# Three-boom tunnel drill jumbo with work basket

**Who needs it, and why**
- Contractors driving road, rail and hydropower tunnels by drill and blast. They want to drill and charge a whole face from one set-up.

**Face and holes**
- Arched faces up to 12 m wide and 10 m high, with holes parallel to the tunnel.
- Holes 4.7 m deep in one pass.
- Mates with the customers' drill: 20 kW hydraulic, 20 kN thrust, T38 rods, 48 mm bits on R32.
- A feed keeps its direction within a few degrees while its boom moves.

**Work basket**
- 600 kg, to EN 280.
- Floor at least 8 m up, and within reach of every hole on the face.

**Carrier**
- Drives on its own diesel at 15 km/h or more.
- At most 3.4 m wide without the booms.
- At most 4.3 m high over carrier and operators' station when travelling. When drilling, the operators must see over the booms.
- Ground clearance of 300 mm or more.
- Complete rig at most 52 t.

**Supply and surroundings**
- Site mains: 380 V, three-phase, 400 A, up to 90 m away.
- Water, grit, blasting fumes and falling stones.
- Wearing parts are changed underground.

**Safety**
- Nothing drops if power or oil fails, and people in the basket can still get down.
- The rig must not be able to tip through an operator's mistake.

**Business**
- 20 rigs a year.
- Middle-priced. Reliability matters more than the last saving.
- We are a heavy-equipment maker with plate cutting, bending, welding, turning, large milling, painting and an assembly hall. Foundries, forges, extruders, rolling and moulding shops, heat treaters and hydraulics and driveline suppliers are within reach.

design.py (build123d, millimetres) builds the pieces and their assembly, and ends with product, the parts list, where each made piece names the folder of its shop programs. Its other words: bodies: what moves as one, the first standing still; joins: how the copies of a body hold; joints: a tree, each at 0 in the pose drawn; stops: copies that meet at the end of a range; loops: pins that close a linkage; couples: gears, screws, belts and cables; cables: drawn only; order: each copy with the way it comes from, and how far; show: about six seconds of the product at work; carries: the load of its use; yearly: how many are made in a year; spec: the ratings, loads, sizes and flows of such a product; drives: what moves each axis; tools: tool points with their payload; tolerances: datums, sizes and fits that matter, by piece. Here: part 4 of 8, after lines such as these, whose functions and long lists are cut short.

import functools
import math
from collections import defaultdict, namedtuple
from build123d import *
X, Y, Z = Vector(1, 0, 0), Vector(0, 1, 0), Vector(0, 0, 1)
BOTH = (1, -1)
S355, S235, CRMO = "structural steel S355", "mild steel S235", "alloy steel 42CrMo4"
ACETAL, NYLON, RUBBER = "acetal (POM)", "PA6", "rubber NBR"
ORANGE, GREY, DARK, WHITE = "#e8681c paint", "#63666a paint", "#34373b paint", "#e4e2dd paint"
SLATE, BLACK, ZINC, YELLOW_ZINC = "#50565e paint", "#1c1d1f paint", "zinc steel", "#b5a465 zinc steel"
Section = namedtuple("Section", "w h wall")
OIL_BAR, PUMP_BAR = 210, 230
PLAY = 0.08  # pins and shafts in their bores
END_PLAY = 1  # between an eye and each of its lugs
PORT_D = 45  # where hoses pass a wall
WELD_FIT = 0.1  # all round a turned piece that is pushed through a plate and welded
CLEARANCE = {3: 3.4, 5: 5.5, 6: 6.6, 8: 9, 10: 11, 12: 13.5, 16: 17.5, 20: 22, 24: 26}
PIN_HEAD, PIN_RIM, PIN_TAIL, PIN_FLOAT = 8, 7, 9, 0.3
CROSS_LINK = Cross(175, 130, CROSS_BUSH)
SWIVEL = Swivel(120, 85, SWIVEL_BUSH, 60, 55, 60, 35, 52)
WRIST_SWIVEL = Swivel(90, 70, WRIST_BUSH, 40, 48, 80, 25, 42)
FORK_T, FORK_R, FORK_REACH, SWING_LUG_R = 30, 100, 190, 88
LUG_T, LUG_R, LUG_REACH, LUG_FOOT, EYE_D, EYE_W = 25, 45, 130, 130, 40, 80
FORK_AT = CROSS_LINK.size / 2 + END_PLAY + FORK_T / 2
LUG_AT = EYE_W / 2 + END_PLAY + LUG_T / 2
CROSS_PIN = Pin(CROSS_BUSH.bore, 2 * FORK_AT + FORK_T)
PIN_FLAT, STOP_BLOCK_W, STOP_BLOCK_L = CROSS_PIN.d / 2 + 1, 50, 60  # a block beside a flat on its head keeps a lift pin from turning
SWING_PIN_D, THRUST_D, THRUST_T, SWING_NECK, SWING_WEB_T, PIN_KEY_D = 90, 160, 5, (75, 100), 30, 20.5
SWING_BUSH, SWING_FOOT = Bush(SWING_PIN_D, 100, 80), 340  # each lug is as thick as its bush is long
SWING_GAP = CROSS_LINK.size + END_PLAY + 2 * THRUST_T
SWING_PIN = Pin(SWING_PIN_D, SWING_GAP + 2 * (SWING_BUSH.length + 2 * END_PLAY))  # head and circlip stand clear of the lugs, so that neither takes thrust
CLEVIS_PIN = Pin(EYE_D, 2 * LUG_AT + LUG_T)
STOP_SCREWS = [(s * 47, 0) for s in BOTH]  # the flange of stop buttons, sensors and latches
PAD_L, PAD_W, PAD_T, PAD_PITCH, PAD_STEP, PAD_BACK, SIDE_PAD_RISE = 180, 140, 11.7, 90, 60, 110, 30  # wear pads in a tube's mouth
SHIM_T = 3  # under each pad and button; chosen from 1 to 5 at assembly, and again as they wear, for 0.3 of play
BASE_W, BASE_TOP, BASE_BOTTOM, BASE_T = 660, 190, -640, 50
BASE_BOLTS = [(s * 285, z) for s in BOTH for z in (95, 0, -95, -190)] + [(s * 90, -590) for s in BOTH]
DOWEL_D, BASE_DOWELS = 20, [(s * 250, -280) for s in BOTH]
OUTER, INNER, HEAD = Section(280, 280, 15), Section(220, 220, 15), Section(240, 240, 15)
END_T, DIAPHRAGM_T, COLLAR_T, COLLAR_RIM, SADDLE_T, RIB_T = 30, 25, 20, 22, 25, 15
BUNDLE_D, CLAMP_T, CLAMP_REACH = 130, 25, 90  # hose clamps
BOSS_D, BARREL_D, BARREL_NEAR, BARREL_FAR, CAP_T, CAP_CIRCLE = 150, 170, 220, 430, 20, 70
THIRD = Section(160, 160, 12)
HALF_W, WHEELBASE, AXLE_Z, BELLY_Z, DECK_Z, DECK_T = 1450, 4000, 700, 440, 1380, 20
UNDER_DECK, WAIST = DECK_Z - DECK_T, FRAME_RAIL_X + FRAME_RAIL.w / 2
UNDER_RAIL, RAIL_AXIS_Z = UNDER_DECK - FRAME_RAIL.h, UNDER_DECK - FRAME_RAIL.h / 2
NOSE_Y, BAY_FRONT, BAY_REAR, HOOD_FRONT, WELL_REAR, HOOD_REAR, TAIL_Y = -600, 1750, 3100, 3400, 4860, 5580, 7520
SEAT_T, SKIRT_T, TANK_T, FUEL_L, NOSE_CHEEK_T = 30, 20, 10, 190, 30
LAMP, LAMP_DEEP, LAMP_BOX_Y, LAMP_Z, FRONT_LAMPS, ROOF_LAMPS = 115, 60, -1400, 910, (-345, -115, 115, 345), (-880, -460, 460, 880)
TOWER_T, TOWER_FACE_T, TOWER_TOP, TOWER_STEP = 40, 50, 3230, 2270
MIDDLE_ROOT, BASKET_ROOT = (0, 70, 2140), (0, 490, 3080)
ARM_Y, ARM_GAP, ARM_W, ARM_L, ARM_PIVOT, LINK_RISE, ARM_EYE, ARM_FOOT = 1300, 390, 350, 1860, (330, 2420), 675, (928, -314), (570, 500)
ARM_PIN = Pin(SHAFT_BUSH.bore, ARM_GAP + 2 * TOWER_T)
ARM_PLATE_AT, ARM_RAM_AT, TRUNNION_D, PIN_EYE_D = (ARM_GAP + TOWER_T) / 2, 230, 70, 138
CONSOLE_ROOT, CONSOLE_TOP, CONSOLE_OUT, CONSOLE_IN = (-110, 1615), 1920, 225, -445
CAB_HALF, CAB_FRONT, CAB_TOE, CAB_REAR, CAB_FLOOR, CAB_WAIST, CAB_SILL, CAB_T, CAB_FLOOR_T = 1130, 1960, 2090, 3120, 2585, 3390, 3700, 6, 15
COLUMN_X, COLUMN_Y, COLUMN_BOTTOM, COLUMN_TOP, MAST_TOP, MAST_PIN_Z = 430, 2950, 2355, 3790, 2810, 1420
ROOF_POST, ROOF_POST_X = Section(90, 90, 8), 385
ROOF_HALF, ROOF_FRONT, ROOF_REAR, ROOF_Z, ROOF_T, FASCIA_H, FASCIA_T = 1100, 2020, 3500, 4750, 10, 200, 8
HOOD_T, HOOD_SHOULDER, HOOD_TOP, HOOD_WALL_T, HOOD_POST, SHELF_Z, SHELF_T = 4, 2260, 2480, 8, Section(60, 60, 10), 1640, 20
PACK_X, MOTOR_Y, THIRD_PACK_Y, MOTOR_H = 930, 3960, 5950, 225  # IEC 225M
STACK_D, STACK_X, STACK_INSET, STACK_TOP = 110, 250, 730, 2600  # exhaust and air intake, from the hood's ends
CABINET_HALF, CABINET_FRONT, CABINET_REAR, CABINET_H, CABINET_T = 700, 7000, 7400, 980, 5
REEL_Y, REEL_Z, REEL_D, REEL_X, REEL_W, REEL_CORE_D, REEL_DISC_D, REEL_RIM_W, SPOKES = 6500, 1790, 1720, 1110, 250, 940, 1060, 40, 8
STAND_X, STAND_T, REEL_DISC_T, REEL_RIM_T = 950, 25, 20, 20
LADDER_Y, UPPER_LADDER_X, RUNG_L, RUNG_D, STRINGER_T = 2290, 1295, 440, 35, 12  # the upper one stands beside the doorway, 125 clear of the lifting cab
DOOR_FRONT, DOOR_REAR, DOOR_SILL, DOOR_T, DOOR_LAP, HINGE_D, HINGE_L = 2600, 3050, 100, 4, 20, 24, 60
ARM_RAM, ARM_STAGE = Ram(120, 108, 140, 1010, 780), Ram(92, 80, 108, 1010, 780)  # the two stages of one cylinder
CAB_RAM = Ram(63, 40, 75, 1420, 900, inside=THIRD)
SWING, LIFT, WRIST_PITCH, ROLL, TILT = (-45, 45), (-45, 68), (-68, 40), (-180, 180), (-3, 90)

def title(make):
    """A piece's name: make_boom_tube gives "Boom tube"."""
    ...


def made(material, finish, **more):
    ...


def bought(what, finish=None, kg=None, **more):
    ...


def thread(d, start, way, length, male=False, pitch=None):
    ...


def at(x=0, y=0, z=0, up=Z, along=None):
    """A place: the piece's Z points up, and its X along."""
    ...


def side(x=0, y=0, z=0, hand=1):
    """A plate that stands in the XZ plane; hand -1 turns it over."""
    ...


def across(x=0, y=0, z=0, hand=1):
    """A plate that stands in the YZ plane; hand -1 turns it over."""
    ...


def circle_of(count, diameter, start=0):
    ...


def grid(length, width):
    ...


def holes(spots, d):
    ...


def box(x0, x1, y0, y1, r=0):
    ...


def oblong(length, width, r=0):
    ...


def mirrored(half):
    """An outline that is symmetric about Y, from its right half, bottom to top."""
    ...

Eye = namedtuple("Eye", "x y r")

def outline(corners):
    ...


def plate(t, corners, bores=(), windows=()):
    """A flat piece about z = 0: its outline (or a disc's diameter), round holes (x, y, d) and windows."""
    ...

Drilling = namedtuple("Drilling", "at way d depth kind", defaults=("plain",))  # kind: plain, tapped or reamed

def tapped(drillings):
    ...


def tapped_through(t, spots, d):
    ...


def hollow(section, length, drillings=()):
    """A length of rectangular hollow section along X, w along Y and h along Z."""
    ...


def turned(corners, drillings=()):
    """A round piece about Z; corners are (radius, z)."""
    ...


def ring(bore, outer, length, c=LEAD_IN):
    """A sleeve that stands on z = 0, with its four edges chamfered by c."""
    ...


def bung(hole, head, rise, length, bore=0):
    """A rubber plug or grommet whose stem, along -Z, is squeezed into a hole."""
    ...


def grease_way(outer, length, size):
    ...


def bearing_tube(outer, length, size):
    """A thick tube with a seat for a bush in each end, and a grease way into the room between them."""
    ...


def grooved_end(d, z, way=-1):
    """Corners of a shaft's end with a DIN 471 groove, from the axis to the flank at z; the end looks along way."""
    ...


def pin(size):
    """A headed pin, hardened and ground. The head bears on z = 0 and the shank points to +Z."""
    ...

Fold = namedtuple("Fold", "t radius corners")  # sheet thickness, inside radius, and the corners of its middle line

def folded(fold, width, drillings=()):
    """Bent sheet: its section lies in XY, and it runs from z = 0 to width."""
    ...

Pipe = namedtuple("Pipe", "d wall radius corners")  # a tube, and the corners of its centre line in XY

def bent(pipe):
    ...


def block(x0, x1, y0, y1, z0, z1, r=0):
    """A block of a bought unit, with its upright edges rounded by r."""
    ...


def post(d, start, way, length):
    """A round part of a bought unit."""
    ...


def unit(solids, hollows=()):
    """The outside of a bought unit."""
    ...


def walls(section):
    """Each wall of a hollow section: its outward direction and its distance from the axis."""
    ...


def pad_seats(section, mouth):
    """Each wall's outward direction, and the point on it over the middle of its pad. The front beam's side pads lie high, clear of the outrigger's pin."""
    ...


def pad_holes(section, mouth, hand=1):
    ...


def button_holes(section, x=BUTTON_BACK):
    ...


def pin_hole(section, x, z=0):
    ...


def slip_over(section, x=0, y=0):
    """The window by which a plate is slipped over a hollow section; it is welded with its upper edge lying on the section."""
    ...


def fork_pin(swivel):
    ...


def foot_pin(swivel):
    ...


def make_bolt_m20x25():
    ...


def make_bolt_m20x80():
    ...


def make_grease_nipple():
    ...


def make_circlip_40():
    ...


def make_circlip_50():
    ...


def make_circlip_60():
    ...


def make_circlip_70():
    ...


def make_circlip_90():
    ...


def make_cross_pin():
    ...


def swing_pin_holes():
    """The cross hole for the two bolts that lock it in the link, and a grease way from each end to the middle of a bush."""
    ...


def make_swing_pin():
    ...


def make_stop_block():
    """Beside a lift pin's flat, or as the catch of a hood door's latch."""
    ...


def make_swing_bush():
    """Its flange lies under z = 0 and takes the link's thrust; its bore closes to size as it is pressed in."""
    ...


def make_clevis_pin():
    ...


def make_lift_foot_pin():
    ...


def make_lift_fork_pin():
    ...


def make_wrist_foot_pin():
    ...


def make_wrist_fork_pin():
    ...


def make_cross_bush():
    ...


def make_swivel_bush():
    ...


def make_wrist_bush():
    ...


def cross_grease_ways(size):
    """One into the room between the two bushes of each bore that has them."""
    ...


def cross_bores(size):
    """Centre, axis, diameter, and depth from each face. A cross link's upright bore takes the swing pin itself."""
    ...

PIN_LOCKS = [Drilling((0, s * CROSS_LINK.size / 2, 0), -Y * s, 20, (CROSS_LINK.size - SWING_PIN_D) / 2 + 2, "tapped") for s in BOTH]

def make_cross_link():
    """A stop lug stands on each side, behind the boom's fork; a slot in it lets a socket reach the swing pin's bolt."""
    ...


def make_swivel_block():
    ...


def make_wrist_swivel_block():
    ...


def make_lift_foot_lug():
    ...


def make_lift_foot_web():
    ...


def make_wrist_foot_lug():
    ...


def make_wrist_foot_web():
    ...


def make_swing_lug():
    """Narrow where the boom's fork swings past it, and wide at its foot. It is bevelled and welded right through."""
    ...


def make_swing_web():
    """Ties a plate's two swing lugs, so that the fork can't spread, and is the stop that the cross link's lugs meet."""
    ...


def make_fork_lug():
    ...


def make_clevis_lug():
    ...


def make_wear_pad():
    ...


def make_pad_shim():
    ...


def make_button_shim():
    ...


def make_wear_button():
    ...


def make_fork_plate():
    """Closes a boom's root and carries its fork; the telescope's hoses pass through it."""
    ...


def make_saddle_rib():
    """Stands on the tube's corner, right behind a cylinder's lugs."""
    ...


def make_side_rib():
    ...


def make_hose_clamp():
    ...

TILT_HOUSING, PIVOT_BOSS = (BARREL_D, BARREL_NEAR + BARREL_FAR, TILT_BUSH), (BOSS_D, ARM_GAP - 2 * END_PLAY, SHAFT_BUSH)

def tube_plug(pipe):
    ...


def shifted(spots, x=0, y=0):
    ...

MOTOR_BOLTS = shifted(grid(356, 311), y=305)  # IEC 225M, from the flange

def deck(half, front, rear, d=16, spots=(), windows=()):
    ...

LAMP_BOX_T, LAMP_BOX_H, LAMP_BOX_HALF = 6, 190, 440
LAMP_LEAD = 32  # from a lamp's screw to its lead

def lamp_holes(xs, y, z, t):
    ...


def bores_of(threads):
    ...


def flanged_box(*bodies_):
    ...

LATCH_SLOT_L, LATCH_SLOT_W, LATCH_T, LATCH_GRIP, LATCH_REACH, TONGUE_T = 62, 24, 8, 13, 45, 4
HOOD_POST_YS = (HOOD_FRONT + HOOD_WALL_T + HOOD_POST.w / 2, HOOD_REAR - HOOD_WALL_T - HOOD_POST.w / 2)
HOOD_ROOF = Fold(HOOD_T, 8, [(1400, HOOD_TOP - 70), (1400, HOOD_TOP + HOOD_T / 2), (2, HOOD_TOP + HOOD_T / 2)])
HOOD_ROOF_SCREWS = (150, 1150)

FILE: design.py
@made(S235, GREY)
def make_hood_roof():
    return folded(HOOD_ROOF, HOOD_REAR - HOOD_FRONT,
                  [*(Drilling((x, HOOD_TOP, y - HOOD_FRONT), Y, CLEARANCE[10], HOOD_T) for x in HOOD_ROOF_SCREWS for y in HOOD_POST_YS),
                   Drilling((STACK_X, HOOD_TOP, HOOD_REAR - HOOD_FRONT - STACK_INSET), Y, STACK_D + 40, HOOD_T)])


WELL_FRONT, SHELF_OUT = HOOD_FRONT + HOOD_WALL_T, 1370
SHELF_BOLTS = shifted(MOTOR_BOLTS, PACK_X, MOTOR_Y)


@made(S355, GREY)
def make_well_side():
    return plate(DECK_T, box(WELL_FRONT, WELL_REAR, DECK_Z, SHELF_Z - SHELF_T))


@made(S355, GREY)
def make_well_end():
    return plate(DECK_T, box(WAIST - DECK_T, SHELF_OUT, DECK_Z, SHELF_Z - SHELF_T))


@made(S355, GREY, threads=tapped_through(SHELF_T, SHELF_BOLTS, 16))
def make_well_roof():
    return plate(SHELF_T, box(WAIST - DECK_T, SHELF_OUT, WELL_FRONT, WELL_REAR + DECK_T), holes(SHELF_BOLTS, 16))


@made(S355, GREY)
def make_jack_wall():
    return plate(SEAT_T, [(WAIST, UNDER_RAIL - 100), (740, 520, 60), (HALF_W - SKIRT_T, 520), (HALF_W - SKIRT_T, UNDER_DECK), (WAIST, UNDER_DECK)])


# ================================================================ Ladders
LOWER_RUNGS = [*((HALF_W + 40, z) for z in (490, 780, 1070, 1360)), (1360, 1550)]
UPPER_RUNGS = (1700, 2050, 2400)
LOWER_GRAB = Pipe(30, 2.5, 75, [(HALF_W + 40, 1000), (HALF_W + 40, 1440), (1350, 1580)])


@made(S235, GREY)
def make_lower_stringer():
    return plate(STRINGER_T, [(HALF_W, 360), (HALF_W + 80, 360, 20), (HALF_W + 80, 1450, 100), (1370, 1610, 30), (UPPER_LADDER_X + 30, 1610),
                              (UPPER_LADDER_X + 30, 1510), (HALF_W, 1410)])


@made(S235, GREY)
def make_upper_stringer():
    return plate(STRINGER_T, [(-30, DECK_Z), (30, DECK_Z), Eye(0, UPPER_RUNGS[-1] + 20, 30)])


@made(S235, "#8d8e8c paint")
def make_rung():
    return ring(RUNG_D - 6, RUNG_D, RUNG_L, 0)


@made(S235, ORANGE)
def make_lower_grab_rail():
    return bent(LOWER_GRAB)


@bought("rubber end plug for tube 30 x 2.5", "black rubber", 0.01, material=RUBBER)
def make_grab_rail_bung():
    return tube_plug(LOWER_GRAB)


GRAB_RAIL = Pipe(25, 2.5, 50, [(0, 0), (100, 0), (100, 780), (0, 780)])


@made(S235, ORANGE)
def make_grab_rail():
    return bent(GRAB_RAIL)


# ================================================================ Tower, arms and consoles
ROOT_DEPTH = LUG_REACH + BASE_T
LOWER_FACE, UPPER_FACE = MIDDLE_ROOT[1] + ROOT_DEPTH, BASKET_ROOT[1] + ROOT_DEPTH
TOWER_PORT_Y, TOWER_PORT_ZS, TOWER_PORT_D = 900, (1650, 1950), 170  # for the hoses
ARM_FACE = ARM_Y - ARM_PIN.grip / 2
LOWER_BOLTS, UPPER_BOLTS, CONSOLE_BOLTS = shifted(BASE_BOLTS, y=MIDDLE_ROOT[2]), shifted(BASE_BOLTS, y=BASKET_ROOT[2]), shifted(BASE_BOLTS, *CONSOLE_ROOT)


@made(S355, DARK, threads=tapped_through(TOWER_FACE_T, LOWER_BOLTS, 20))
def make_lower_tower_face():
    return plate(TOWER_FACE_T, box(-BASE_W / 2, BASE_W / 2, DECK_Z, TOWER_STEP), holes(LOWER_BOLTS, 20) + holes(shifted(BASE_DOWELS, y=MIDDLE_ROOT[2]), DOWEL_D))


@made(S355, DARK, threads=tapped_through(TOWER_FACE_T, UPPER_BOLTS, 20))
def make_upper_tower_face():
    return plate(TOWER_FACE_T, box(-BASE_W / 2, BASE_W / 2, DECK_Z, TOWER_TOP), holes(UPPER_BOLTS, 20) + holes(shifted(BASE_DOWELS, y=BASKET_ROOT[2]), DOWEL_D))


@made(S355, DARK)
def make_lower_tower_side():
    return plate(TOWER_T, box(LOWER_FACE + TOWER_FACE_T, UPPER_FACE, DECK_Z, TOWER_STEP))


@made(S355, DARK)
def make_upper_tower_side():
    return plate(TOWER_T, box(UPPER_FACE + TOWER_FACE_T, ARM_FACE, DECK_Z, TOWER_TOP), [(TOWER_PORT_Y, z, TOWER_PORT_D) for z in TOWER_PORT_ZS])


@made(S355, DARK)
def make_tower_spine():
    return plate(TOWER_T, box(-ARM_GAP / 2, ARM_GAP / 2, DECK_Z, TOWER_TOP))


@made(S355, DARK)
def make_tower_step():
    return deck(BASE_W / 2, LOWER_FACE, UPPER_FACE)


@made(S355, DARK)
def make_tower_cap():
    return deck(230, UPPER_FACE, ARM_FACE + ARM_PIN.grip)


@made(S355, DARK)
def make_pivot_plate():
    x, z = ARM_PIVOT
    return plate(TOWER_T, mirrored([(x + 120, DECK_Z), (x + 30, 1900, 300), (x + 125, z - 100, 200), (x + 125, z + 130, 100), (x + 20, z + LINK_RISE / 2, 150),
                                    (x + 125, z + LINK_RISE - 100, 100), (x + 125, TOWER_TOP, 120)]),
                 [(s * x, z + rise, PIN_EYE_D + 2 * WELD_FIT) for s in BOTH for rise in (0, LINK_RISE)] + [(0, port, TOWER_PORT_D) for port in TOWER_PORT_ZS])


@made(S355, GREY)
def make_pin_eye():
    """Welded into a pivot plate or a console's plate."""
    return plate(TOWER_T, PIN_EYE_D, [(0, 0, ARM_PIN.d)])


@made(CRMO, ZINC)
def make_arm_pin():
    return pin(ARM_PIN)


@made(S355, WHITE, threads=tapped(grease_way(*PIVOT_BOSS)))
def make_arm_boss():
    return bearing_tube(*PIVOT_BOSS)


BOSS_HOLES = [(x, 0, BOSS_D + 2 * WELD_FIT) for x in (0, ARM_L)]
ARM_BACK, ARM_NECK, ARM_BELLY, ARM_KNEE = ((170, 165), (1600, -85)), ((1606, -85), (1788, -24)), ((90, -115), (1790, -335)), ((1839, -318), (1926, -147))


@made(S355, WHITE)
def make_arm_cheek():
    x, z = ARM_EYE
    return plate(LUG_T, [Eye(0, 0, 125), (x - 150, -228), Eye(x, z, 75), (x + 150, -266), (1835, -364, 30), (1962, -130, 40), Eye(ARM_L, 0, 108), (1620, -65, 60), (157, 192, 40)],
                 [*BOSS_HOLES, (x, z, TRUNNION_D + 8 + 2 * WELD_FIT)])


def arm_web(ends):
    return plate(DECK_T, box(0, round(math.dist(*ends)), LUG_T - ARM_W / 2, ARM_W / 2 - LUG_T))


@made(S355, WHITE)
def make_arm_back():
    return arm_web(ARM_BACK)


@made(S355, WHITE)
def make_arm_neck():
    """The knee takes the same plate."""
    return arm_web(ARM_NECK)


@made(S355, WHITE)
def make_arm_belly():
    return arm_web(ARM_BELLY)


@made(S355, WHITE)
def make_arm_trunnion():
    eye = EYE_W / 2 + END_PLAY
    half = [*grooved_end(TRUNNION_D, -ARM_RAM_AT - eye), ((TRUNNION_D - PLAY) / 2, eye - ARM_RAM_AT), (TRUNNION_D / 2 + 4, eye - ARM_RAM_AT)]
    return turned(half + [(r, -z) for r, z in reversed(half)])


LINK_WEB = [((ARM_L - s * round(math.dist(*ARM_BACK))) / 2, 0) for s in BOTH]  # the same plate as an arm's back


@made(S355, WHITE)
def make_link_bar():
    return plate(LUG_T, [Eye(0, 0, 105), (220, -65), (ARM_L - 220, -65), Eye(ARM_L, 0, 105), (ARM_L - 220, 65), (220, 65)], BOSS_HOLES)


ARM_UNIT = f"two-stage telescopic hydraulic cylinder {ARM_RAM.bore}/{ARM_STAGE.bore} x {2 * ARM_RAM.stroke} with counterbalance valve, {OIL_BAR} bar"


def stage_room(ram, start):
    return [post(ram.bore, (start, 0, 0), X, ram.stroke + 35), post(ram.rod + 0.2, (start, 0, 0), X, ram.closed)]


@bought(ARM_UNIT, "#b9b7b2 paint", 36)
def make_arm_barrel():
    return unit([post(76, (0, -40, 0), Y, EYE_W), block(0, 150, -30, 30, -26, 26), post(ARM_RAM.outer, (75, 0, 0), X, 850)],
                [post(EYE_D, (0, -40, 0), Y, EYE_W), *stage_room(ARM_RAM, 85)])


@bought(ARM_UNIT, "chrome", 18)
def make_arm_stage():
    return unit([post(ARM_RAM.rod, (85, 0, 0), X, 852), post(ARM_RAM.bore - 0.2, (85, 0, 0), X, 35)], stage_room(ARM_STAGE, 95))


@bought(ARM_UNIT, "chrome", 38)
def make_arm_rod():
    start = 95 - ARM_RAM.closed
    return unit([post(ARM_STAGE.rod - 2, (start, 0, 0), X, -start), post(ARM_STAGE.rod, (start, 0, 0), X, -start - 62),
                 post(ARM_STAGE.bore - 0.2, (start, 0, 0), X, 35), post(112, (0, -40, 0), Y, EYE_W)], [post(TRUNNION_D, (0, -40, 0), Y, EYE_W)])


def console_outline(top, r):
    return [Eye(0, 0, 135), (CONSOLE_OUT, 950, 600), (CONSOLE_OUT, top, r), (CONSOLE_IN, top, r), (CONSOLE_IN, 900, 80), (-150, 690, 150)]


CONSOLE_PINS = [(0, z, PIN_EYE_D + 2 * WELD_FIT) for z in (0, LINK_RISE)]
CONSOLE_SHOULDER, CONSOLE_LID_Z, CONSOLE_NECK = 1300, CONSOLE_TOP - 40, 130  # above the shoulder its back slopes forward
CONSOLE_SKIN = Fold(TANK_T, 100, [(130, 170), (CONSOLE_OUT - 18, 950), (CONSOLE_OUT - 18, CONSOLE_LID_Z)])
CONSOLE_SLOPE = Vector(0, CONSOLE_NECK - ARM_GAP, CONSOLE_LID_Z - CONSOLE_SHOULDER)


@made(S355, ORANGE, threads=tapped_through(TOWER_T, CONSOLE_BOLTS, 20))
def make_console_front():
    return plate(TOWER_T, console_outline(CONSOLE_TOP, 40), CONSOLE_PINS + holes(CONSOLE_BOLTS, 20) + holes(shifted(BASE_DOWELS, *CONSOLE_ROOT), DOWEL_D))


@made(S355, ORANGE)
def make_console_back():
    return plate(TOWER_T, console_outline(CONSOLE_SHOULDER, 0), CONSOLE_PINS)


def console_skin(hand):
    """It runs from the front plate at z = 0 to the back plate at z = -hand x ARM_GAP."""
    with BuildPart() as part:
        with Locations((0, 0, -ARM_GAP * (hand > 0))):
            add(folded(CONSOLE_SKIN, ARM_GAP))
        with BuildSketch(Plane.YZ):
            add(outline([(CONSOLE_SHOULDER, -hand * ARM_GAP), (CONSOLE_LID_Z, -hand * CONSOLE_NECK), (CONSOLE_LID_Z, -hand * ARM_GAP)]))
        extrude(amount=CONSOLE_OUT, mode=Mode.SUBTRACT)
    return part.part


@made(S235, ORANGE)
def make_right_console_skin():
    return console_skin(1)


@made(S235, ORANGE)
def make_left_console_skin():
    return console_skin(-1)


@made(S355, ORANGE)
def make_console_web():
    return plate(DECK_T, [(0, CONSOLE_SHOULDER), (ARM_GAP, CONSOLE_SHOULDER), (CONSOLE_NECK, CONSOLE_LID_Z), (0, CONSOLE_LID_Z)])


@made(S355, ORANGE)
def make_console_slope():
    return plate(DECK_T, box(CONSOLE_IN, CONSOLE_OUT, 0, round(CONSOLE_SLOPE.length - 0.05, 1)))


@made(S355, ORANGE)
def make_console_lid():
    return plate(DECK_T, box(CONSOLE_IN + 5, CONSOLE_OUT - 5, -CONSOLE_NECK / 2, CONSOLE_NECK / 2))


STRAP_T, STRAP_BOSS_T, STRAP_BOLTS = 6, 12, [(s * 92, 0) for s in BOTH]


@made(S235, ZINC)
def make_pin_strap():
    """Lies across the head of a console's pin, so that the pin stays in should its circlip be lost."""
    return plate(STRAP_T, oblong(220, 44, 12), holes(STRAP_BOLTS, CLEARANCE[10]))


@made(S235, ORANGE, threads=tapped_through(STRAP_BOSS_T, [(0, 0)], 10))
def make_strap_boss():
    return plate(STRAP_BOSS_T, 32, [(0, 0, 10)])


LAMP_POST_D, LAMP_POST_L, GUARD_HALF, GUARD_H = 40, 270, 150, 160
LAMP_GUARD = Fold(LAMP_BOX_T, 10, [(-GUARD_HALF, -95), (-GUARD_HALF, 0), (GUARD_HALF, 0), (GUARD_HALF, -95)])
GUARD_LAMPS = (-66, 66)


@made(S235, ORANGE)
def make_lamp_post():
    """The cable guides' bars are the same tube."""
    return ring(LAMP_POST_D - 6, LAMP_POST_D, LAMP_POST_L, 0)


@made(S235, ORANGE)
def make_lamp_guard():
    return folded(LAMP_GUARD, GUARD_H, lamp_holes(GUARD_LAMPS, 0, GUARD_H / 2, LAMP_BOX_T))


@made(S235, ORANGE)
def make_lamp_guard_lid():
    return plate(LAMP_BOX_T, box(-GUARD_HALF - 8, GUARD_HALF + 8, -100, 10, 15))


# ================================================================ Cab
COLUMN_L, ROOF_POST_L = COLUMN_TOP - COLUMN_BOTTOM, ROOF_Z - COLUMN_TOP - 2 * DECK_T
ROOF_BOLTS = grid(130, 150)
COLUMN_PIN_Z = MAST_PIN_Z + CAB_RAM.closed + CAB_RAM.stroke
COLUMN_HOLES = pad_holes(INNER, COLUMN_L) + pin_hole(INNER, COLUMN_TOP - COLUMN_PIN_Z)
MAST_HOLES = button_holes(THIRD) + pin_hole(THIRD, MAST_TOP - MAST_PIN_Z) + [Drilling((MAST_TOP - MAST_PIN_Z, 0, s * THIRD.h / 2), -Z * s, PORT_D, THIRD.wall) for s in BOTH]
SEAT_AT, DESKS, WHEEL_AT = (0, 2720), [(s * 680, 2300) for s in BOTH], (0, 2270)
PEDESTAL_BOLTS = [(s * 300, 0) for s in BOTH]
CAB_BOLTS = [p for spot in (SEAT_AT, WHEEL_AT, *DESKS) for p in shifted(PEDESTAL_BOLTS, *spot)]
CAB_INNER = CAB_HALF - CAB_T
CAB_FACE = Fold(CAB_T, 50, [(CAB_TOE, CAB_FLOOR + 0.5), (CAB_FRONT, CAB_WAIST), (CAB_FRONT, CAB_SILL), (CAB_FRONT + 150, CAB_SILL)])
CAB_LOOM, COLUMN_LOOM, DOME_AT = (300, 2480), (0, 2430), (-250, 2900)


@made(S355, SLATE)
def make_cab_mast():
    return hollow(THIRD, MAST_TOP - DECK_Z, MAST_HOLES)


@made(S355, "#8d8e8c paint", threads=tapped(COLUMN_HOLES))
def make_cab_column():
    return hollow(INNER, COLUMN_L, COLUMN_HOLES)


@made(S355, "#8d8e8c paint", threads=tapped_through(DECK_T, ROOF_BOLTS, 16))
def make_column_cap():
    return plate(DECK_T, oblong(INNER.w + 10, INNER.h + 10, 25), holes(ROOF_BOLTS, 16))


@made(S355, GREY)
def make_roof_post_foot():
    return plate(DECK_T, oblong(INNER.w, INNER.h, 20), holes(ROOF_BOLTS, CLEARANCE[16]))


@made(S355, GREY)
def make_roof_post():
    return hollow(ROOF_POST, ROOF_POST_L)


@made(S355, DARK, threads=tapped_through(CAB_FLOOR_T, CAB_BOLTS, 12))
def make_cab_floor():
    return plate(CAB_FLOOR_T, box(-CAB_HALF - 10, CAB_HALF + 10, CAB_TOE - 25, CAB_REAR + 15, 20), [*holes(CAB_BOLTS, 12), *holes([CAB_LOOM, COLUMN_LOOM], 80)],
                 [slip_over(INNER, s * COLUMN_X, COLUMN_Y) for s in BOTH])


@made(S235, WHITE)
def make_cab_front():
    return folded(CAB_FACE, 2 * CAB_INNER)


def cab_side(doorway=()):
    return plate(CAB_T, [(CAB_TOE - 12, CAB_FLOOR), (CAB_REAR, CAB_FLOOR), (CAB_REAR, CAB_SILL + 10, 20), *doorway, (CAB_FRONT - 12, CAB_SILL + 10, 20), (CAB_FRONT - 12, CAB_WAIST)])


@made(S235, WHITE)
def make_cab_side():
    return cab_side()


@made(S235, WHITE)
def make_cab_entry_side():
    return cab_side([(DOOR_REAR, CAB_SILL + 10, 40), (DOOR_REAR, CAB_FLOOR + DOOR_SILL, 60), (DOOR_FRONT, CAB_FLOOR + DOOR_SILL, 60), (DOOR_FRONT, CAB_SILL + 10, 40)])


DOOR_HINGE, HINGE_ZS = (CAB_INNER - HINGE_D / 2 - 4, DOOR_REAR + 26), (2850, 3500)
HINGE_UNIT = "weld-on spring hinge 24 x 120, self-closing"


@made(S235, "#b9b7b2 paint")
def make_cab_door():
    """It opens inward, and laps the front jamb so that nobody can push it out."""
    return plate(DOOR_T, box(DOOR_FRONT - DOOR_LAP, DOOR_REAR + 5, CAB_FLOOR + DOOR_SILL - DOOR_LAP, CAB_SILL, 30),
                 windows=[box(DOOR_FRONT + 50, DOOR_FRONT + 190, CAB_SILL - 110, CAB_SILL - 65, 20)])


@bought(HINGE_UNIT, WHITE, 0.3, material=S235)
def make_hinge_pin():
    r = HINGE_D / 2
    return unit([post(HINGE_D, (0, 0, 0), -Z, HINGE_L), block(0, r + 4, -8, 8, -HINGE_L, 0), post(12, (0, 0, 0), Z, HINGE_L + 1), post(18, (0, 0, HINGE_L + 0.4), Z, 4)])


@bought(HINGE_UNIT, WHITE, 0.3, material=S235)
def make_hinge_leaf():
    r = HINGE_D / 2
    return unit([post(HINGE_D, (0, 0, 0.2), Z, HINGE_L), block(r - 6, r + 4 - DOOR_T, -60, 0, 0.2, HINGE_L + 0.2)], [post(12.2, (0, 0, 0), Z, HINGE_L + 1)])


@made(S235, WHITE)
def make_cab_back():
    return plate(CAB_T, box(-CAB_INNER, CAB_INNER, CAB_FLOOR, CAB_SILL))


@made(S355, GREY)
def make_cab_roof():
    return plate(ROOF_T, box(-ROOF_HALF, ROOF_HALF, ROOF_FRONT, ROOF_REAR, 40), [(*DOME_AT, CLEARANCE[8])])


@bought("LED cab lamp 24 V 5 W on a stem", "black plastic", 0.4, threads=[thread(8, (0, 0, 0), -Z, 15)])
def make_cab_lamp():
    return unit([post(36, (0, 0, 0), -Z, 260), Pos(0, 0, -290) * Solid.make_sphere(55)], [post(8, (0, 0, 0), -Z, 15)])


FASCIA_Y, ROOF_SIDE_X, ROOF_LAMP_Z = ROOF_FRONT + 90, ROOF_HALF - 40, ROOF_Z - 110


@made(S235, "#4a4c4d paint")
def make_roof_fascia():
    return plate(FASCIA_T, box(FASCIA_T / 2 - ROOF_SIDE_X, ROOF_SIDE_X - FASCIA_T / 2, ROOF_Z - FASCIA_H, ROOF_Z),
                 [(x + math.copysign(dx, x), ROOF_LAMP_Z, d) for x in ROOF_LAMPS for dx, d in ((0, CLEARANCE[8]), (LAMP_LEAD, 14))])


@made(S235, "#4a4c4d paint")
def make_roof_side():
    return plate(FASCIA_T, [(FASCIA_Y - 15, ROOF_Z - FASCIA_H), (2900, ROOF_Z - FASCIA_H, 300), (ROOF_REAR - 20, ROOF_Z - 130), (ROOF_REAR - 20, ROOF_Z), (ROOF_FRONT + 10, ROOF_Z)])


@made(S355, "#4a4c4d paint")
def make_roof_beam():
    front = FASCIA_Y + FASCIA_T / 2
    return plate(RIB_T, [(front, ROOF_Z - 110), (COLUMN_Y - 130, ROOF_Z - 270, 60), (COLUMN_Y + 130, ROOF_Z - 270, 60), (ROOF_REAR - 30, ROOF_Z - 90), (ROOF_REAR - 30, ROOF_Z), (front, ROOF_Z)],
                 [(FASCIA_Y + 200, ROOF_Z - 65, 50)])


def pedestal(height):
    return [block(-320, 320, -90, 90, 0, 15, 15), block(-80, 80, -70, 70, 0, height, 20)], [post(CLEARANCE[12], (x, y, 0), Z, 15) for x, y in PEDESTAL_BOLTS]


@bought("sprung operator's seat with belt", "black plastic", 38)
def make_seat():
    stand, bores = pedestal(380)
    return unit([*stand, block(-240, 240, -260, 220, 380, 490, 70), block(-230, 230, 130, 240, 470, 1050, 45), *(block(x - 30, x + 30, -150, 170, 650, 700, 20) for x in (-250, 250))], bores)


@bought("drilling desk 24 V, CAN, with two joysticks, display and emergency stop button", "#2a2c2f plastic", 30)
def make_control_desk():
    stand, bores = pedestal(880)
    return unit([*stand, block(-280, 280, -150, 150, 880, 1000, 30), block(-120, 120, -130, -85, 1000, 1170, 12), post(40, (0, 80, 1000), Z, 35),
                 *(post(d, (x, 40, 1000 + z), Z, h) for x in (-210, 210) for d, z, h in ((18, 0, 120), (42, 110, 110)))], bores)


@bought("steering column with orbitrol valve, gear selector and brake pedal", "black plastic", 24)
def make_steering_column():
    stand, bores = pedestal(720)
    return unit([*stand, post(50, (0, 40, 700), Z, 130), post(20, (-170, 40, 820), X, 340), Pos(0, 40, 804) * ring(318, 382, 32, 9).solid()], bores)


# ================================================================ Reels
REEL_DRIVE = "hydraulic reel drive: orbital motor, planetary gearbox, brake and {}"
CABLE_DRIVE, WATER_DRIVE = REEL_DRIVE.format("four slip rings 400 A"), REEL_DRIVE.format("1.5 inch water swivel")
STAND_SPOTS, REEL_SPOTS = circle_of(4, 290, 45), circle_of(4, 420)
STAND_GAP = REEL_X - REEL_DISC_T - STAND_X - STAND_T / 2
DRIVE_THREADS = [thread(16, (x, y, 0), Z, 28) for x, y in STAND_SPOTS]
SPOKE, SPOKE_START = Section(40, 30, 3), 490
SPOKE_L = REEL_D / 2 - REEL_RIM_T - SPOKE_START - 0.25


@made(S355, GREY)
def make_reel_stand():
    return plate(STAND_T, [(-330, DECK_Z - REEL_Z), (330, DECK_Z - REEL_Z), Eye(0, 0, 200)], [(0, 0, 231), *holes(STAND_SPOTS, CLEARANCE[16])])


def reel_drive():
    return unit([post(340, (0, 0, 0), Z, STAND_GAP - 31), post(230, (0, 0, 0), -Z, 260)],
                [*bores_of(DRIVE_THREADS), post(120.2, (0, 0, 30), Z, 100), post(151, (0, 0, 29.5), Z, 31)])


def reel_flange():
    return unit([post(470, (0, 0, STAND_GAP), -Z, 30), post(120, (0, 0, 30), Z, STAND_GAP - 40), post(150, (0, 0, 30), Z, 30)],
                [post(CLEARANCE[16], (x, y, STAND_GAP), -Z, 30) for x, y in REEL_SPOTS])


@bought(CABLE_DRIVE, DARK, 95, threads=DRIVE_THREADS)
def make_cable_reel_drive():
    return reel_drive()


@bought(CABLE_DRIVE, DARK, 45)
def make_cable_reel_flange():
    return reel_flange()


@bought(WATER_DRIVE, DARK, 80, threads=DRIVE_THREADS)
def make_water_reel_drive():
    return reel_drive()


@bought(WATER_DRIVE, DARK, 45)
def make_water_reel_flange():
    return reel_flange()


@made(S235, "#ee8a2a paint", threads=tapped_through(REEL_DISC_T, REEL_SPOTS, 16))
def make_reel_disc():
    return plate(REEL_DISC_T, REEL_DISC_D, [(0, 0, 90), *holes(REEL_SPOTS, 16)])


REEL_CORE_T, COIL_D, COIL_TURNS, WATER_HOSE_D, MAINS_D, CORE_SWEEP = 6, 1600, 4, 54, 62, 325


@made(S235, "#ee8a2a paint")
def make_reel_core():
    """Rolled open: through the gap the inner end of cable or hose goes in to the hub."""
    with BuildPart() as part:
        with BuildSketch(Plane.XZ):
            add(outline(box(REEL_CORE_D / 2 - REEL_CORE_T, REEL_CORE_D / 2, 0, REEL_W)))
        revolve(axis=Axis.Z, revolution_arc=CORE_SWEEP)
    return part.part


@made(S235, "#ee8a2a paint")
def make_reel_spoke():
    return hollow(SPOKE, SPOKE_L)


@made(S235, "#ee8a2a paint")
def make_reel_rim():
    return ring(REEL_D - 2 * REEL_RIM_T, REEL_D, REEL_RIM_W, 0)


@bought("trailing cable 3 x 150 + 3 x 25 mm2, 62 across, 100 m, wound", "#e9bb22 rubber", 720, material="rubber CR")
def make_trailing_cable():
    pitch, r = REEL_W / COIL_TURNS, COIL_D / 2
    crests = [p for k in range(COIL_TURNS) for p in ((r, (k + 0.25) * pitch), (r, (k + 0.75) * pitch), (r - 20, (k + 1) * pitch))]
    return turned([(REEL_CORE_D / 2, 0), (r - 20, 0), *crests, (REEL_CORE_D / 2, REEL_W)])


CABLE_GUIDE_X, CABLE_GUIDE_HALF = 1250, (LAMP_POST_L + LAMP_POST_D) / 2
CABLE_GUIDE = Pipe(LAMP_POST_D, 3, 90, [(-CABLE_GUIDE_HALF, 0), (-CABLE_GUIDE_HALF, 950), (CABLE_GUIDE_HALF, 950), (CABLE_GUIDE_HALF, 0)])


@made(S235, ORANGE)
def make_cable_guide():
    return bent(CABLE_GUIDE)


# ================================================================ Electrical cabinet
CABINET_LIP, CABINET_SILL, PANEL_T, GROMMET_WALL, GASKET_W, GASKET_T = 70, 40, 8, 5, 20, 3
CABINET = Fold(CABINET_T, 8, [(CABINET_LIP - CABINET_HALF, CABINET_REAR), (-CABINET_HALF, CABINET_REAR), (-CABINET_HALF, CABINET_FRONT),
                              (CABINET_HALF, CABINET_FRONT), (CABINET_HALF, CABINET_REAR), (CABINET_HALF - CABINET_LIP, CABINET_REAR)])
CABINET_HINGE_X, CABINET_HINGE_ZS, CABINET_OPENS = -CABINET_HALF - 16, (200, CABINET_H - 200), 110
CABINET_LATCHES = [(CABINET_HALF - CABINET_LIP - 25, z) for z in CABINET_HINGE_ZS]
CABINET_LATCH_SCREWS = [p for spot in CABINET_LATCHES for p in shifted(STOP_SCREWS, *spot)]
GLAND_Z = 880
GLANDS = {"mains": (480, MAINS_D), "near motor": (250, 32), "third motor": (20, 32), "far motor": (-210, 32), "pump": (340, 14), "compressor": (-300, 14),
          "battery": (-400, 14), "bus": (-520, 14), "stop": (-590, 14), "run": (-460, 14)}
BREAKER_AT, STARTERS_AT, SUPPLY_AT, BOARD_AT = (480, 480), [(250, 480), (20, 480), (-210, 480)], (-470, 220), (-470, 560)
RELAY_AT = (-95, 760)
GEAR_HALF, GEAR_FOOT_T, GEAR_SCREWS = 115, 15, [(0, s * 135) for s in BOTH]
BOARD_L, BOARD_W, BOARD_T, STANDOFF_L = 120, 80, 1.6, 10
BOARD_SCREWS = [(i * (BOARD_L / 2 - 5), j * (BOARD_W / 2 - 5)) for i in (-1, 0, 1) for j in BOTH]
BOARD_TERMINALS = {"supply": -38, "outputs": -27.5, "stop": 14, "bus": 40}
PANEL_M8 = [p for spot in (BREAKER_AT, SUPPLY_AT, *STARTERS_AT) for p in shifted(GEAR_SCREWS, *spot)]
PANEL_M3, PANEL_M5, HANDLE_SCREWS = shifted(BOARD_SCREWS, *BOARD_AT), shifted(STOP_SCREWS, *RELAY_AT), shifted(STOP_SCREWS, *BREAKER_AT)


@made(S235, ORANGE)
def make_cabinet_shell():
    return folded(CABINET, CABINET_H, [Drilling((x, CABINET_FRONT - CABINET_T / 2, GLAND_Z), Y, d + 2 * GROMMET_WALL, CABINET_T) for x, d in GLANDS.values()])


@made(S235, ORANGE)
def make_cabinet_roof():
    return plate(CABINET_T, box(-CABINET_HALF - 20, CABINET_HALF + 20, CABINET_FRONT - 20, CABINET_REAR + 40, 15))


@made(S235, ORANGE)
def make_cabinet_sill():
    return plate(CABINET_T, oblong(2 * (CABINET_HALF - CABINET_LIP), CABINET_SILL))


@bought("self-adhesive EPDM foam gasket 20 x 4.5, squeezed to 3", "black rubber", 0.08, material="foam")
def make_cabinet_gasket():
    outer, inner = (box(edge - CABINET_HALF, CABINET_HALF - edge, edge, CABINET_H - edge, 10) for edge in (15, 15 + GASKET_W))
    return plate(GASKET_T * 1.5, outer, windows=[inner])


def grommet(d):
    return bung(d + 2 * GROMMET_WALL, d + 4 * GROMMET_WALL, 4, CABINET_T + 2, d + 1)


@bought("rubber grommet for a 62 mm cable", "black rubber", 0.02, material=RUBBER)
def make_grommet_62():
    return grommet(62)


@bought("rubber grommet for a 32 mm cable", "black rubber", 0.012, material=RUBBER)
def make_grommet_32():
    return grommet(32)


@bought("rubber grommet for a 14 mm cable", "black rubber", 0.006, material=RUBBER)
def make_grommet_14():
    return grommet(14)


GROMMETS = {62: make_grommet_62, 32: make_grommet_32, 14: make_grommet_14}


@made(S235, ORANGE, threads=tapped_through(CABINET_T, HANDLE_SCREWS + CABINET_LATCH_SCREWS, 5))
def make_cabinet_cover():
    """The door: two hinges carry it, and two latches draw it onto its gasket."""
    return plate(CABINET_T, box(-CABINET_HALF, CABINET_HALF, 8, CABINET_H - 8, 15),
                 [(*BREAKER_AT, 30), *holes(HANDLE_SCREWS + CABINET_LATCH_SCREWS, 5)],
                 [box(x - LATCH_SLOT_L / 2, x + LATCH_SLOT_L / 2, z - LATCH_SLOT_W / 2, z + LATCH_SLOT_W / 2, 5) for x, z in CABINET_LATCHES])


STOP_HINGE = f"weld-on hinge {HINGE_D} x {2 * HINGE_L} with a stop at {CABINET_OPENS} degrees, 100 kg a pair"


@bought(STOP_HINGE, ORANGE, 0.6, material=S235)
def make_stop_hinge_pin():
    wall = -CABINET_HALF - CABINET_T / 2 - CABINET_HINGE_X
    stop = [Rot(0, 0, CABINET_OPENS) * block(x, 45, 0, 10, -HINGE_L, top) for x, top in ((0, 0), (HINGE_D, HINGE_L))]
    return unit([post(HINGE_D, (0, 0, 0), -Z, HINGE_L), block(wall - 10, wall, -60, 0, -HINGE_L, 0), post(12, (0, 0, 0), Z, HINGE_L + 1), post(18, (0, 0, HINGE_L + 0.4), Z, 4), *stop])


@bought(STOP_HINGE, ORANGE, 0.2, material=S235)
def make_stop_hinge_leaf():
    return unit([post(HINGE_D, (0, 0, 0.2), Z, HINGE_L), block(0, -CABINET_HALF - CABINET_HINGE_X, -CABINET_T, 0, 0.2, HINGE_L + 0.2)], [post(12.2, (0, 0, 0), Z, HINGE_L + 1)])


@made(S235, ORANGE, threads=tapped_through(PANEL_T, PANEL_M8, 8) + tapped_through(PANEL_T, PANEL_M5, 5) + tapped_through(PANEL_T, PANEL_M3, 3))
def make_mounting_panel():
    return plate(PANEL_T, box(-610, 610, 50, 810, 10), holes(PANEL_M8, 8) + holes(PANEL_M5, 5) + holes(PANEL_M3, 3))


def switchgear(*bodies_):
    return unit([block(-95, 95, -150, 150, 0, GEAR_FOOT_T, 5), *bodies_], [post(CLEARANCE[8], (x, y, 0), Z, GEAR_FOOT_T) for x, y in GEAR_SCREWS])


@bought("main breaker 400 A with earth fault and phase order relay, fused outlets 3 x 125 A and 6 A, and fused starters for pump (40 A) and compressor (20 A)", "grey plastic", 9)
def make_main_breaker():
    return switchgear(block(-85, 85, -GEAR_HALF, GEAR_HALF, 0, 120, 5), block(-15, 15, -30, 30, 0, 160, 4))

@bought("star-delta starter 55 kW 380 V, 24 V coils, with overload relay", "grey plastic", 7)
def make_motor_starter():
    return switchgear(*(block(x - 28, x + 28, -GEAR_HALF, GEAR_HALF, 0, 130, 4) for x in (-60, 0, 60)))


@bought("power supply and charger 380 V to 24 V 40 A, with a control outlet fused 3 A", "aluminium", 4)
def make_charger():
    return switchgear(block(-80, 80, -GEAR_HALF, GEAR_HALF, 0, 125, 4))


@bought("emergency stop station 68 x 68 on a flange, 40 mm head, 2 NC", "#d8b21c plastic", 0.2)
def make_stop_station():
    return flanged_box(block(-34, 34, -34, 34, 0, 53, 6), post(26, (0, 0, 0), Z, 75), post(40, (0, 0, 72), Z, 14))


@bought("two-channel safety relay 24 V, four contacts, with reset", "#d8b21c plastic", 0.3)
def make_safety_relay():
    return flanged_box(block(-34, 34, -34, 34, 0, 90, 3))


BREAKER_FRONT, COVER_FACE = CABINET_FRONT + CABINET_T / 2 + PANEL_T + 160, CABINET_REAR + 1.5 * CABINET_T + GASKET_T


@bought("door-coupling rotary handle with shaft, for the main breaker, takes a padlock", "#c0281e plastic", 0.6)
def make_breaker_handle():
    return flanged_box(post(56, (0, 0, 0), Z, 30), block(-12, 12, -30, 110, 25, 50, 8), post(12, (0, 0, 0), -Z, COVER_FACE - BREAKER_FRONT))


@bought("male-female hexagon standoff M3 x 10 + 6, brass", "brass", 0.002, threads=[thread(3, (0, 0, 0), -Z, 6, True), thread(3, (0, 0, STANDOFF_L), -Z, 7)])
def make_standoff():
    with BuildPart() as part:
        with BuildSketch():
            RegularPolygon(2.75, 6, major_radius=False)
        extrude(amount=STANDOFF_L)
        add(post(3, (0, 0, 0), -Z, 6))
        add(post(3, (0, 0, STANDOFF_L), -Z, 7), mode=Mode.SUBTRACT)
    return part.part


@made("FR4", "green")
def make_controller_board():
    """CAN node that switches the three starters and the pilot valve, behind the stop loop."""
    with BuildPart() as part:
        with BuildSketch():
            Rectangle(BOARD_L, BOARD_W)
            with Locations(BOARD_SCREWS):
                Circle(1.6, mode=Mode.SUBTRACT)
        extrude(amount=BOARD_T)
    return part.part


# ================================================================ Putting it together
places = defaultdict(list)
bodies = {"frame": []}
joins, joints, loops, couples, stops, drives, tools, thrusts, cables, order = ([] for _ in range(10))


def latest(make):
    """The name of the copy that was placed last."""
    return f"{title(make)}-{len(places[make])}"


class Kit:
    """Fits copies to one body, in that body's own coordinates, and notes each step of assembly."""

    def __init__(self, body, frame, steps, group=None):
        self.body, self.frame, self.steps, self.group = body, frame, steps, group

    def point(self, *p):
        return (self.frame * Pos(*p)).position

    def way(self, v):
        return self.point(v) - self.frame.position

    def local(self, point):
        return (self.frame.inverse() * Pos(point)).position

    def moved(self, place, body=None):
        """The same bench, for other coordinates or another body."""
        return Kit(body or self.body, self.frame * place, self.steps, self.group)

    def aside(self, group, place=Location(), body=None):
        """A sub-assembly that is built on a bench of its own."""
        return Kit(body or self.body, self.frame * place, [], group)

    def on(self, other):
        """This body, worked on at the other's bench."""
        return Kit(self.body, self.frame, other.steps, other.group)

    def copy(self, make, place=Location(), **joined):
        places[make].append(self.frame * place)
        name = latest(make)
        bodies.setdefault(self.body, []).append(name)
        for how, others in joined.items():
            joins.extend([name, other, how] for other in ([others] if isinstance(others, str) else others))
        return name

    def last(self, make):
        """The copy of this piece that was last fitted to this body."""
        return next(name for name in reversed(bodies[self.body]) if name.startswith(f"{title(make)}-"))

    def step(self, names, way=None, travel=300):
        """way: where the copies come from, or a list of moves from their place outward."""
        entry = {"put": list(names)}
        if isinstance(way, list):
            entry["path"] = [list(self.way(move)) for move in way]
        elif way is not None:
            entry.update({"from": list(self.way(way.normalized())), "travel": travel})
        self.steps.append(entry)
        return names

    def put(self, make, place=Location(), way=None, travel=300, **joined):
        return self.step([self.copy(make, place, **joined)], way, travel)[0]

    def put_all(self, make, spots, way, travel=300, **joined):
        return self.step([self.copy(make, place, **joined) for place in spots], way, travel)

    def take(self, kit, way=None, travel=600):
        """Fits a sub-assembly; from now on it is worked on here."""
        self.steps.append({"group": kit.group, "steps": kit.steps})
        self.step(["@" + kit.group], way, travel)
        kit.steps, kit.group = self.steps, self.group

    def screws(self, make, points, out, travel=120, *around):
        """Each is set with thread locker. around: further moves by which they are brought to their holes."""
        return self.put_all(make, [at(*p, up=out) for p in points], [out * travel, *around] if around else out, travel)

    def pin(self, middle, out, make=make_clevis_pin, size=CLEVIS_PIN):
        """A pin that is pushed in from the side out, and its circlip."""
        head = Vector(middle) + out * size.grip / 2
        name = self.put(make, at(*head, up=-out), out, size.grip + 20)
        self.clip(name, head - out * (size.grip + PIN_FLOAT), -out, size.d)
        return name

    def clip(self, shaft, flank, out, d=EYE_D):
        self.put(CLIPS[d], at(*(Vector(flank) + out * 0.05), up=out), out, 15, snap=shaft)  # opened with pliers

    def nipples(self, ways):
        for hole in ways:
            if hole.kind == "tapped":
                self.screws(make_grease_nipple, [hole.at], -hole.way, 15)

    def via(self, x, y, z, *way):
        """A point that a hose or cable passes, and its direction there."""
        return [self.body, self.point(x, y, z), self.way(Vector(*way).normalized())]

    def joint(self, name, kind, parent, axis, span=None, now=0, where=(0, 0, 0), **more):
        """Hangs this body on parent. span is the whole range, and now the value at which it is drawn."""
        if span:
            more["range"] = [round(end - now, 2) for end in span]
        joints.append({"name": name, "type": kind, "on": parent.body, "moves": self.body, "at": list(self.point(where)), "axis": list(self.way(axis)), **more})
        return name


CLIPS = {40: make_circlip_40, 50: make_circlip_50, 60: make_circlip_60, 70: make_circlip_70, 90: make_circlip_90}


def push(ram):
    return OIL_BAR / 10 * math.pi / 4 * ram.bore**2


def pull(ram):
    return push(ram) * (1 - (ram.rod / ram.bore) ** 2)


def drive(joint, by, rated, speed, **more):
    """Rated at the working pressure; peak at the pumps' highest."""
    drives.append({"joint": joint, "by": list(by[:2]), "rated": round(rated), "peak": round(rated * PUMP_BAR / OIL_BAR), "speed": speed,
                   "brake": True, **more})  # a cylinder has no brake: its counterbalance valve holds it


def fit_ram(bench, name, ram, makes, foot, foot_at, head, head_at, axis, way, travel=300):
    """A cylinder with plain eyes, from a pin of the body foot to a pin of the body head; axis is the pins', in foot."""
    a, b, axis = foot.point(foot_at), head.point(head_at), foot.way(axis)
    length = (b - a).length
    barrel = Kit(f"{name} barrel", Plane(a, x_dir=b - a, z_dir=(b - a).cross(axis)).location, bench.steps)
    rod = barrel.moved(Pos(length, 0, 0), f"{name} rod")
    pair = bench.step([barrel.copy(makes[0]), rod.copy(makes[1])], way, travel)
    barrel.joint(f"{name} foot", "hinge", foot, Y)
    rod.joint(f"{name} stroke", "slide", barrel, X, (0, ram.stroke), length - ram.closed)
    loops.append({"between": [rod.body, head.body], "at": list(b), "axis": list(axis)})
    return pair


def drive_slide(joint, ram, pair, out, speed, sense=1):
    """The cylinder's piston ends the slide's travel; out is how far its rod stands out as drawn."""
    stops.extend({"joint": joint, "at": sense * (end - out), "between": pair} for end in (0, ram.stroke))
    drive(joint, pair, pull(ram), speed)


def fit_slide_ram(bench, joint, ram, makes, foot, head, place, out, speed, way, travel=300):
    """A cylinder that lies along the slide that it drives. place is the barrel's, in foot."""
    rod = Kit(head.body, foot.frame * place, bench.steps)
    pair = bench.step([foot.copy(makes[0], place), rod.copy(makes[1], Pos(ram.closed + out, 0, 0))], way, travel)
    drive_slide(joint, ram, pair, out, speed)
    return pair


def fit_clevis(kit, eye, out, axis, base, make=make_clevis_lug, apart=LUG_AT):
    """Two lugs that stand out from base, for a pin along axis through eye."""
    return [kit.put(make, at(*(Vector(eye) + axis * s * apart), up=axis, along=out), out, weld=base) for s in BOTH]


def close_tube(kit, make, pipe, tube, end):
    """Pushes a plug into the first (0) or last (-1) end of a bent tube; kit has the tube's coordinates."""
    tip = Vector(pipe.corners[end])
    out = (tip - Vector(pipe.corners[-2 if end else 1])).normalized()
    kit.put(make, at(*tip, up=out, along=Z), out, 30, press=tube)


def fit_buttons(kit, section, x, tube):
    for out, far in walls(section):
        kit.put(make_button_shim, at(*(X * x + out * (far + SHIM_T / 2)), up=out), out, 40)
        kit.put(make_wear_button, at(*(X * x + out * (far + SHIM_T)), up=-out), out, 40, press=tube)


def fit_pads(kit, section, mouth, *around, bolt=make_bolt_m20x25):
    for out, skin in pad_seats(section, mouth):
        seat, way = skin - out * section.wall, [X * (PAD_L + 40), (out if out.Y else Y) * 250]
        kit.put(make_wear_pad, at(*(seat - X * PAD_L / 2 - out * (SHIM_T + PAD_T)), up=out), way)
        kit.put(make_pad_shim, at(*(seat - out * SHIM_T / 2), up=out), way)
        kit.screws(bolt, [h.at for h in pad_holes(section, mouth) if h.way == -out], out, section.wall + 12, *(around if out.Z else ()))


def weld_side_clamp(kit, tube, section, x, s, z):
    kit.put(make_hose_clamp, at(x, s * (section.w / 2 + CLAMP_REACH), z, X, Y * s), Y * s, weld=tube)


SwivelPieces = namedtuple("SwivelPieces", "block bush lug web foot_pin fork_pin")
SWIVEL_PIECES = {
    SWIVEL: SwivelPieces(make_swivel_block, make_swivel_bush, make_lift_foot_lug, make_lift_foot_web, make_lift_foot_pin, make_lift_fork_pin),
    WRIST_SWIVEL: SwivelPieces(make_wrist_swivel_block, make_wrist_bush, make_wrist_foot_lug, make_wrist_foot_web, make_wrist_foot_pin, make_wrist_fork_pin),
}


def weld_plate_lugs(kit, base, tripod):
    """The lugs of a base or wrist plate. X points from the plate to the boom, and the cylinders lie below. Gives the swing lugs."""
    size = tripod.ram.swivel
    tie = kit.put(make_swing_web, across(SWING_WEB_T / 2 - LUG_REACH), X, weld=base)
    lugs = fit_clevis(kit, (0, 0, 0), X, Z, [base, tie], make_swing_lug, (SWING_GAP + SWING_BUSH.length) / 2)
    for s in BOTH:
        y, z = s * tripod.spread, -tripod.drop
        web = kit.put(SWIVEL_PIECES[size].web, across(size.web_t / 2 - LUG_REACH, y, z), X, weld=base)
        fit_clevis(kit, (0, y, z), X, Z, [base, web], SWIVEL_PIECES[size].lug, (foot_pin(size).grip - size.lug_t) / 2)
    return lugs


def press_swing_bushes(kit, lugs):
    """From inside the fork, once all is welded and bored."""
    for s, eye in zip(BOTH, lugs):
        kit.put(make_swing_bush, at(z=s * SWING_GAP / 2, up=Z * s), [-Z * s * (SWING_BUSH.length + 5), X * 300], press=eye)


def build_cross(kit, size, make, make_bush):
    """A link with its bushes and grease nipples."""
    centre = kit.put(make)
    for middle, axis, d, _ in cross_bores(size):
        if d == size.bush.outer:
            for out in (axis, -axis):
                kit.put(make_bush, at(*(middle + out * size.size / 2), up=-out), out, 100, press=centre)
    kit.nipples(cross_grease_ways(size))


def weld_tube_end(kit, tube, section, tripod, make_saddle, make_end=make_fork_plate):
    """The fork of a boom's end and the bracket of its two cylinders. X points from the fork's pin along the tube."""
    end = kit.put(make_end, across(FORK_REACH + END_T / 2), -X, weld=tube)
    lugs = fit_clevis(kit, (0, 0, 0), -X, Y, end, make_fork_lug, FORK_AT)
    kit.put(make_stop_block, side(PIN_FLAT + PIN_FLOAT + STOP_BLOCK_W / 2, (CROSS_PIN.grip + PIN_HEAD) / 2), Y, weld=lugs[0])
    face = tripod.eye_x + LUG_REACH
    bracket = kit.put(make_saddle, across(face + SADDLE_T / 2), -Z, 500, weld=tube)
    for s in BOTH:
        fit_clevis(kit, (tripod.eye_x, s * tripod.spread, tripod.eye_z), -X, Y, bracket)
        corner = Vector(face + SADDLE_T, s * (section.w / 2 - 2 * section.wall), 2 * section.wall - section.h / 2)
        out = (Vector(corner.X, s * tripod.spread, tripod.eye_z) - corner).normalized()
        kit.put(make_saddle_rib, at(*(corner + out * 2 * section.wall), up=X.cross(out)), out, weld=[tube, bracket])
        kit.put(make_side_rib, at(face + SADDLE_T, s * section.w / 2, -80, Z * s), Y * s, weld=[tube, bracket])


def fit_tripod(name, root, boom, tripod, makes):
    """The cross link and the two cylinders between a plate (root) and a tube's end (boom), fitted to the tube."""
    link = boom.aside(f"{name} link", body=f"{name} link")
    link.frame = Plane(root.point(0, 0, 0), x_dir=boom.point(0, 0, 0) - root.point(0, 0, 0), z_dir=root.way(Z)).location
    build_cross(link, CROSS_LINK, make_cross_link, make_cross_bush)
    boom.take(link, -X, 400)
    boom.pin((0, 0, 0), Y, make_cross_pin, CROSS_PIN)
    size, own, pairs, barrels = tripod.ram.swivel, SWIVEL_PIECES[tripod.ram.swivel], [], []
    for s, label in zip(BOTH, "AB"):
        ram, eye = f"{name} cylinder {label}", Vector(tripod.eye_x, s * tripod.spread, tripod.eye_z)
        foot = Vector(0, s * tripod.spread, -tripod.drop)
        reach = root.local(boom.point(eye)) - foot
        swivel = root.aside(f"{ram} swivel", at(*foot, along=Vector(reach.X, reach.Y)), f"{ram} swivel")
        line = swivel.local(boom.point(eye)) - X * size.offset
        rod = swivel.moved(at(size.offset, up=Y.cross(line).normalized(), along=-line), f"{ram} rod").on(boom)
        barrel = rod.moved(Pos(-line.length, 0, 0), f"{ram} barrel")
        pairs.append(rod.step([barrel.copy(makes[0]), rod.copy(makes[1]), boom.copy(makes[2], at(*eye, up=Y))], X, line.length + 200))
        barrels.append(barrel)
        boom.pin(eye, Y * s)
        build_cross(swivel, size, own.block, own.bush)
        rod.take(swivel, X, 300)
        rod.pin((0, 0, 0), Y * s, own.fork_pin, fork_pin(size))
        swivel.joint(f"{ram} swivel", "hinge", root, Z)
        rod.joint(f"{ram} fork", "hinge", swivel, Y)
        barrel.joint(f"{ram} stroke", "slide", rod, -X, (0, tripod.ram.stroke), line.length - tripod.ram.closed)
        loops.append({"between": [barrel.body, boom.body], "at": list(boom.point(eye)), "axis": list(boom.way(Y)), "type": "ball"})
    return link, pairs, barrels


def pin_tripod(root, link, tripod, up):
    size, link = tripod.ram.swivel, link.on(root)
    link.pin((0, 0, 0), Z, make_swing_pin, SWING_PIN)
    for hole in PIN_LOCKS:
        link.screws(make_bolt_m20x80, [hole.at], -hole.way, 100)
    link.moved(at(z=SWING_PIN.grip / 2, up=-Z)).nipples(swing_pin_holes())
    for s in BOTH:
        root.pin((0, s * tripod.spread, -tripod.drop), up, SWIVEL_PIECES[size].foot_pin, foot_pin(size))


def stop_swing(joint, link, root, now):
    """At each end of the swing a lug of the link meets the web on the plate (root)."""
    stops.extend({"joint": joint, "at": round(end - now, 2), "between": [link.last(make_cross_link), root.last(make_swing_web)]} for end in SWING)
    return joint


def drive_tripod(swing, lift, tripod, pairs, lifting, speed, rod_sides_joined=False):
    """Equal strokes lift and opposite strokes swing."""
    # Rated with the boom near level; at 68 degrees the levers are a third as long. The wrist reaches each end alone, but not both at once
    drive(swing, pairs[0], (push(tripod.ram) + (0 if rod_sides_joined else pull(tripod.ram))) * tripod.spread / 1000 * 0.9, speed, **{"with": lift})
    drive(lift, pairs[1], 2 * lifting * tripod.drop / 1000 * 0.9, speed, **{"with": swing})
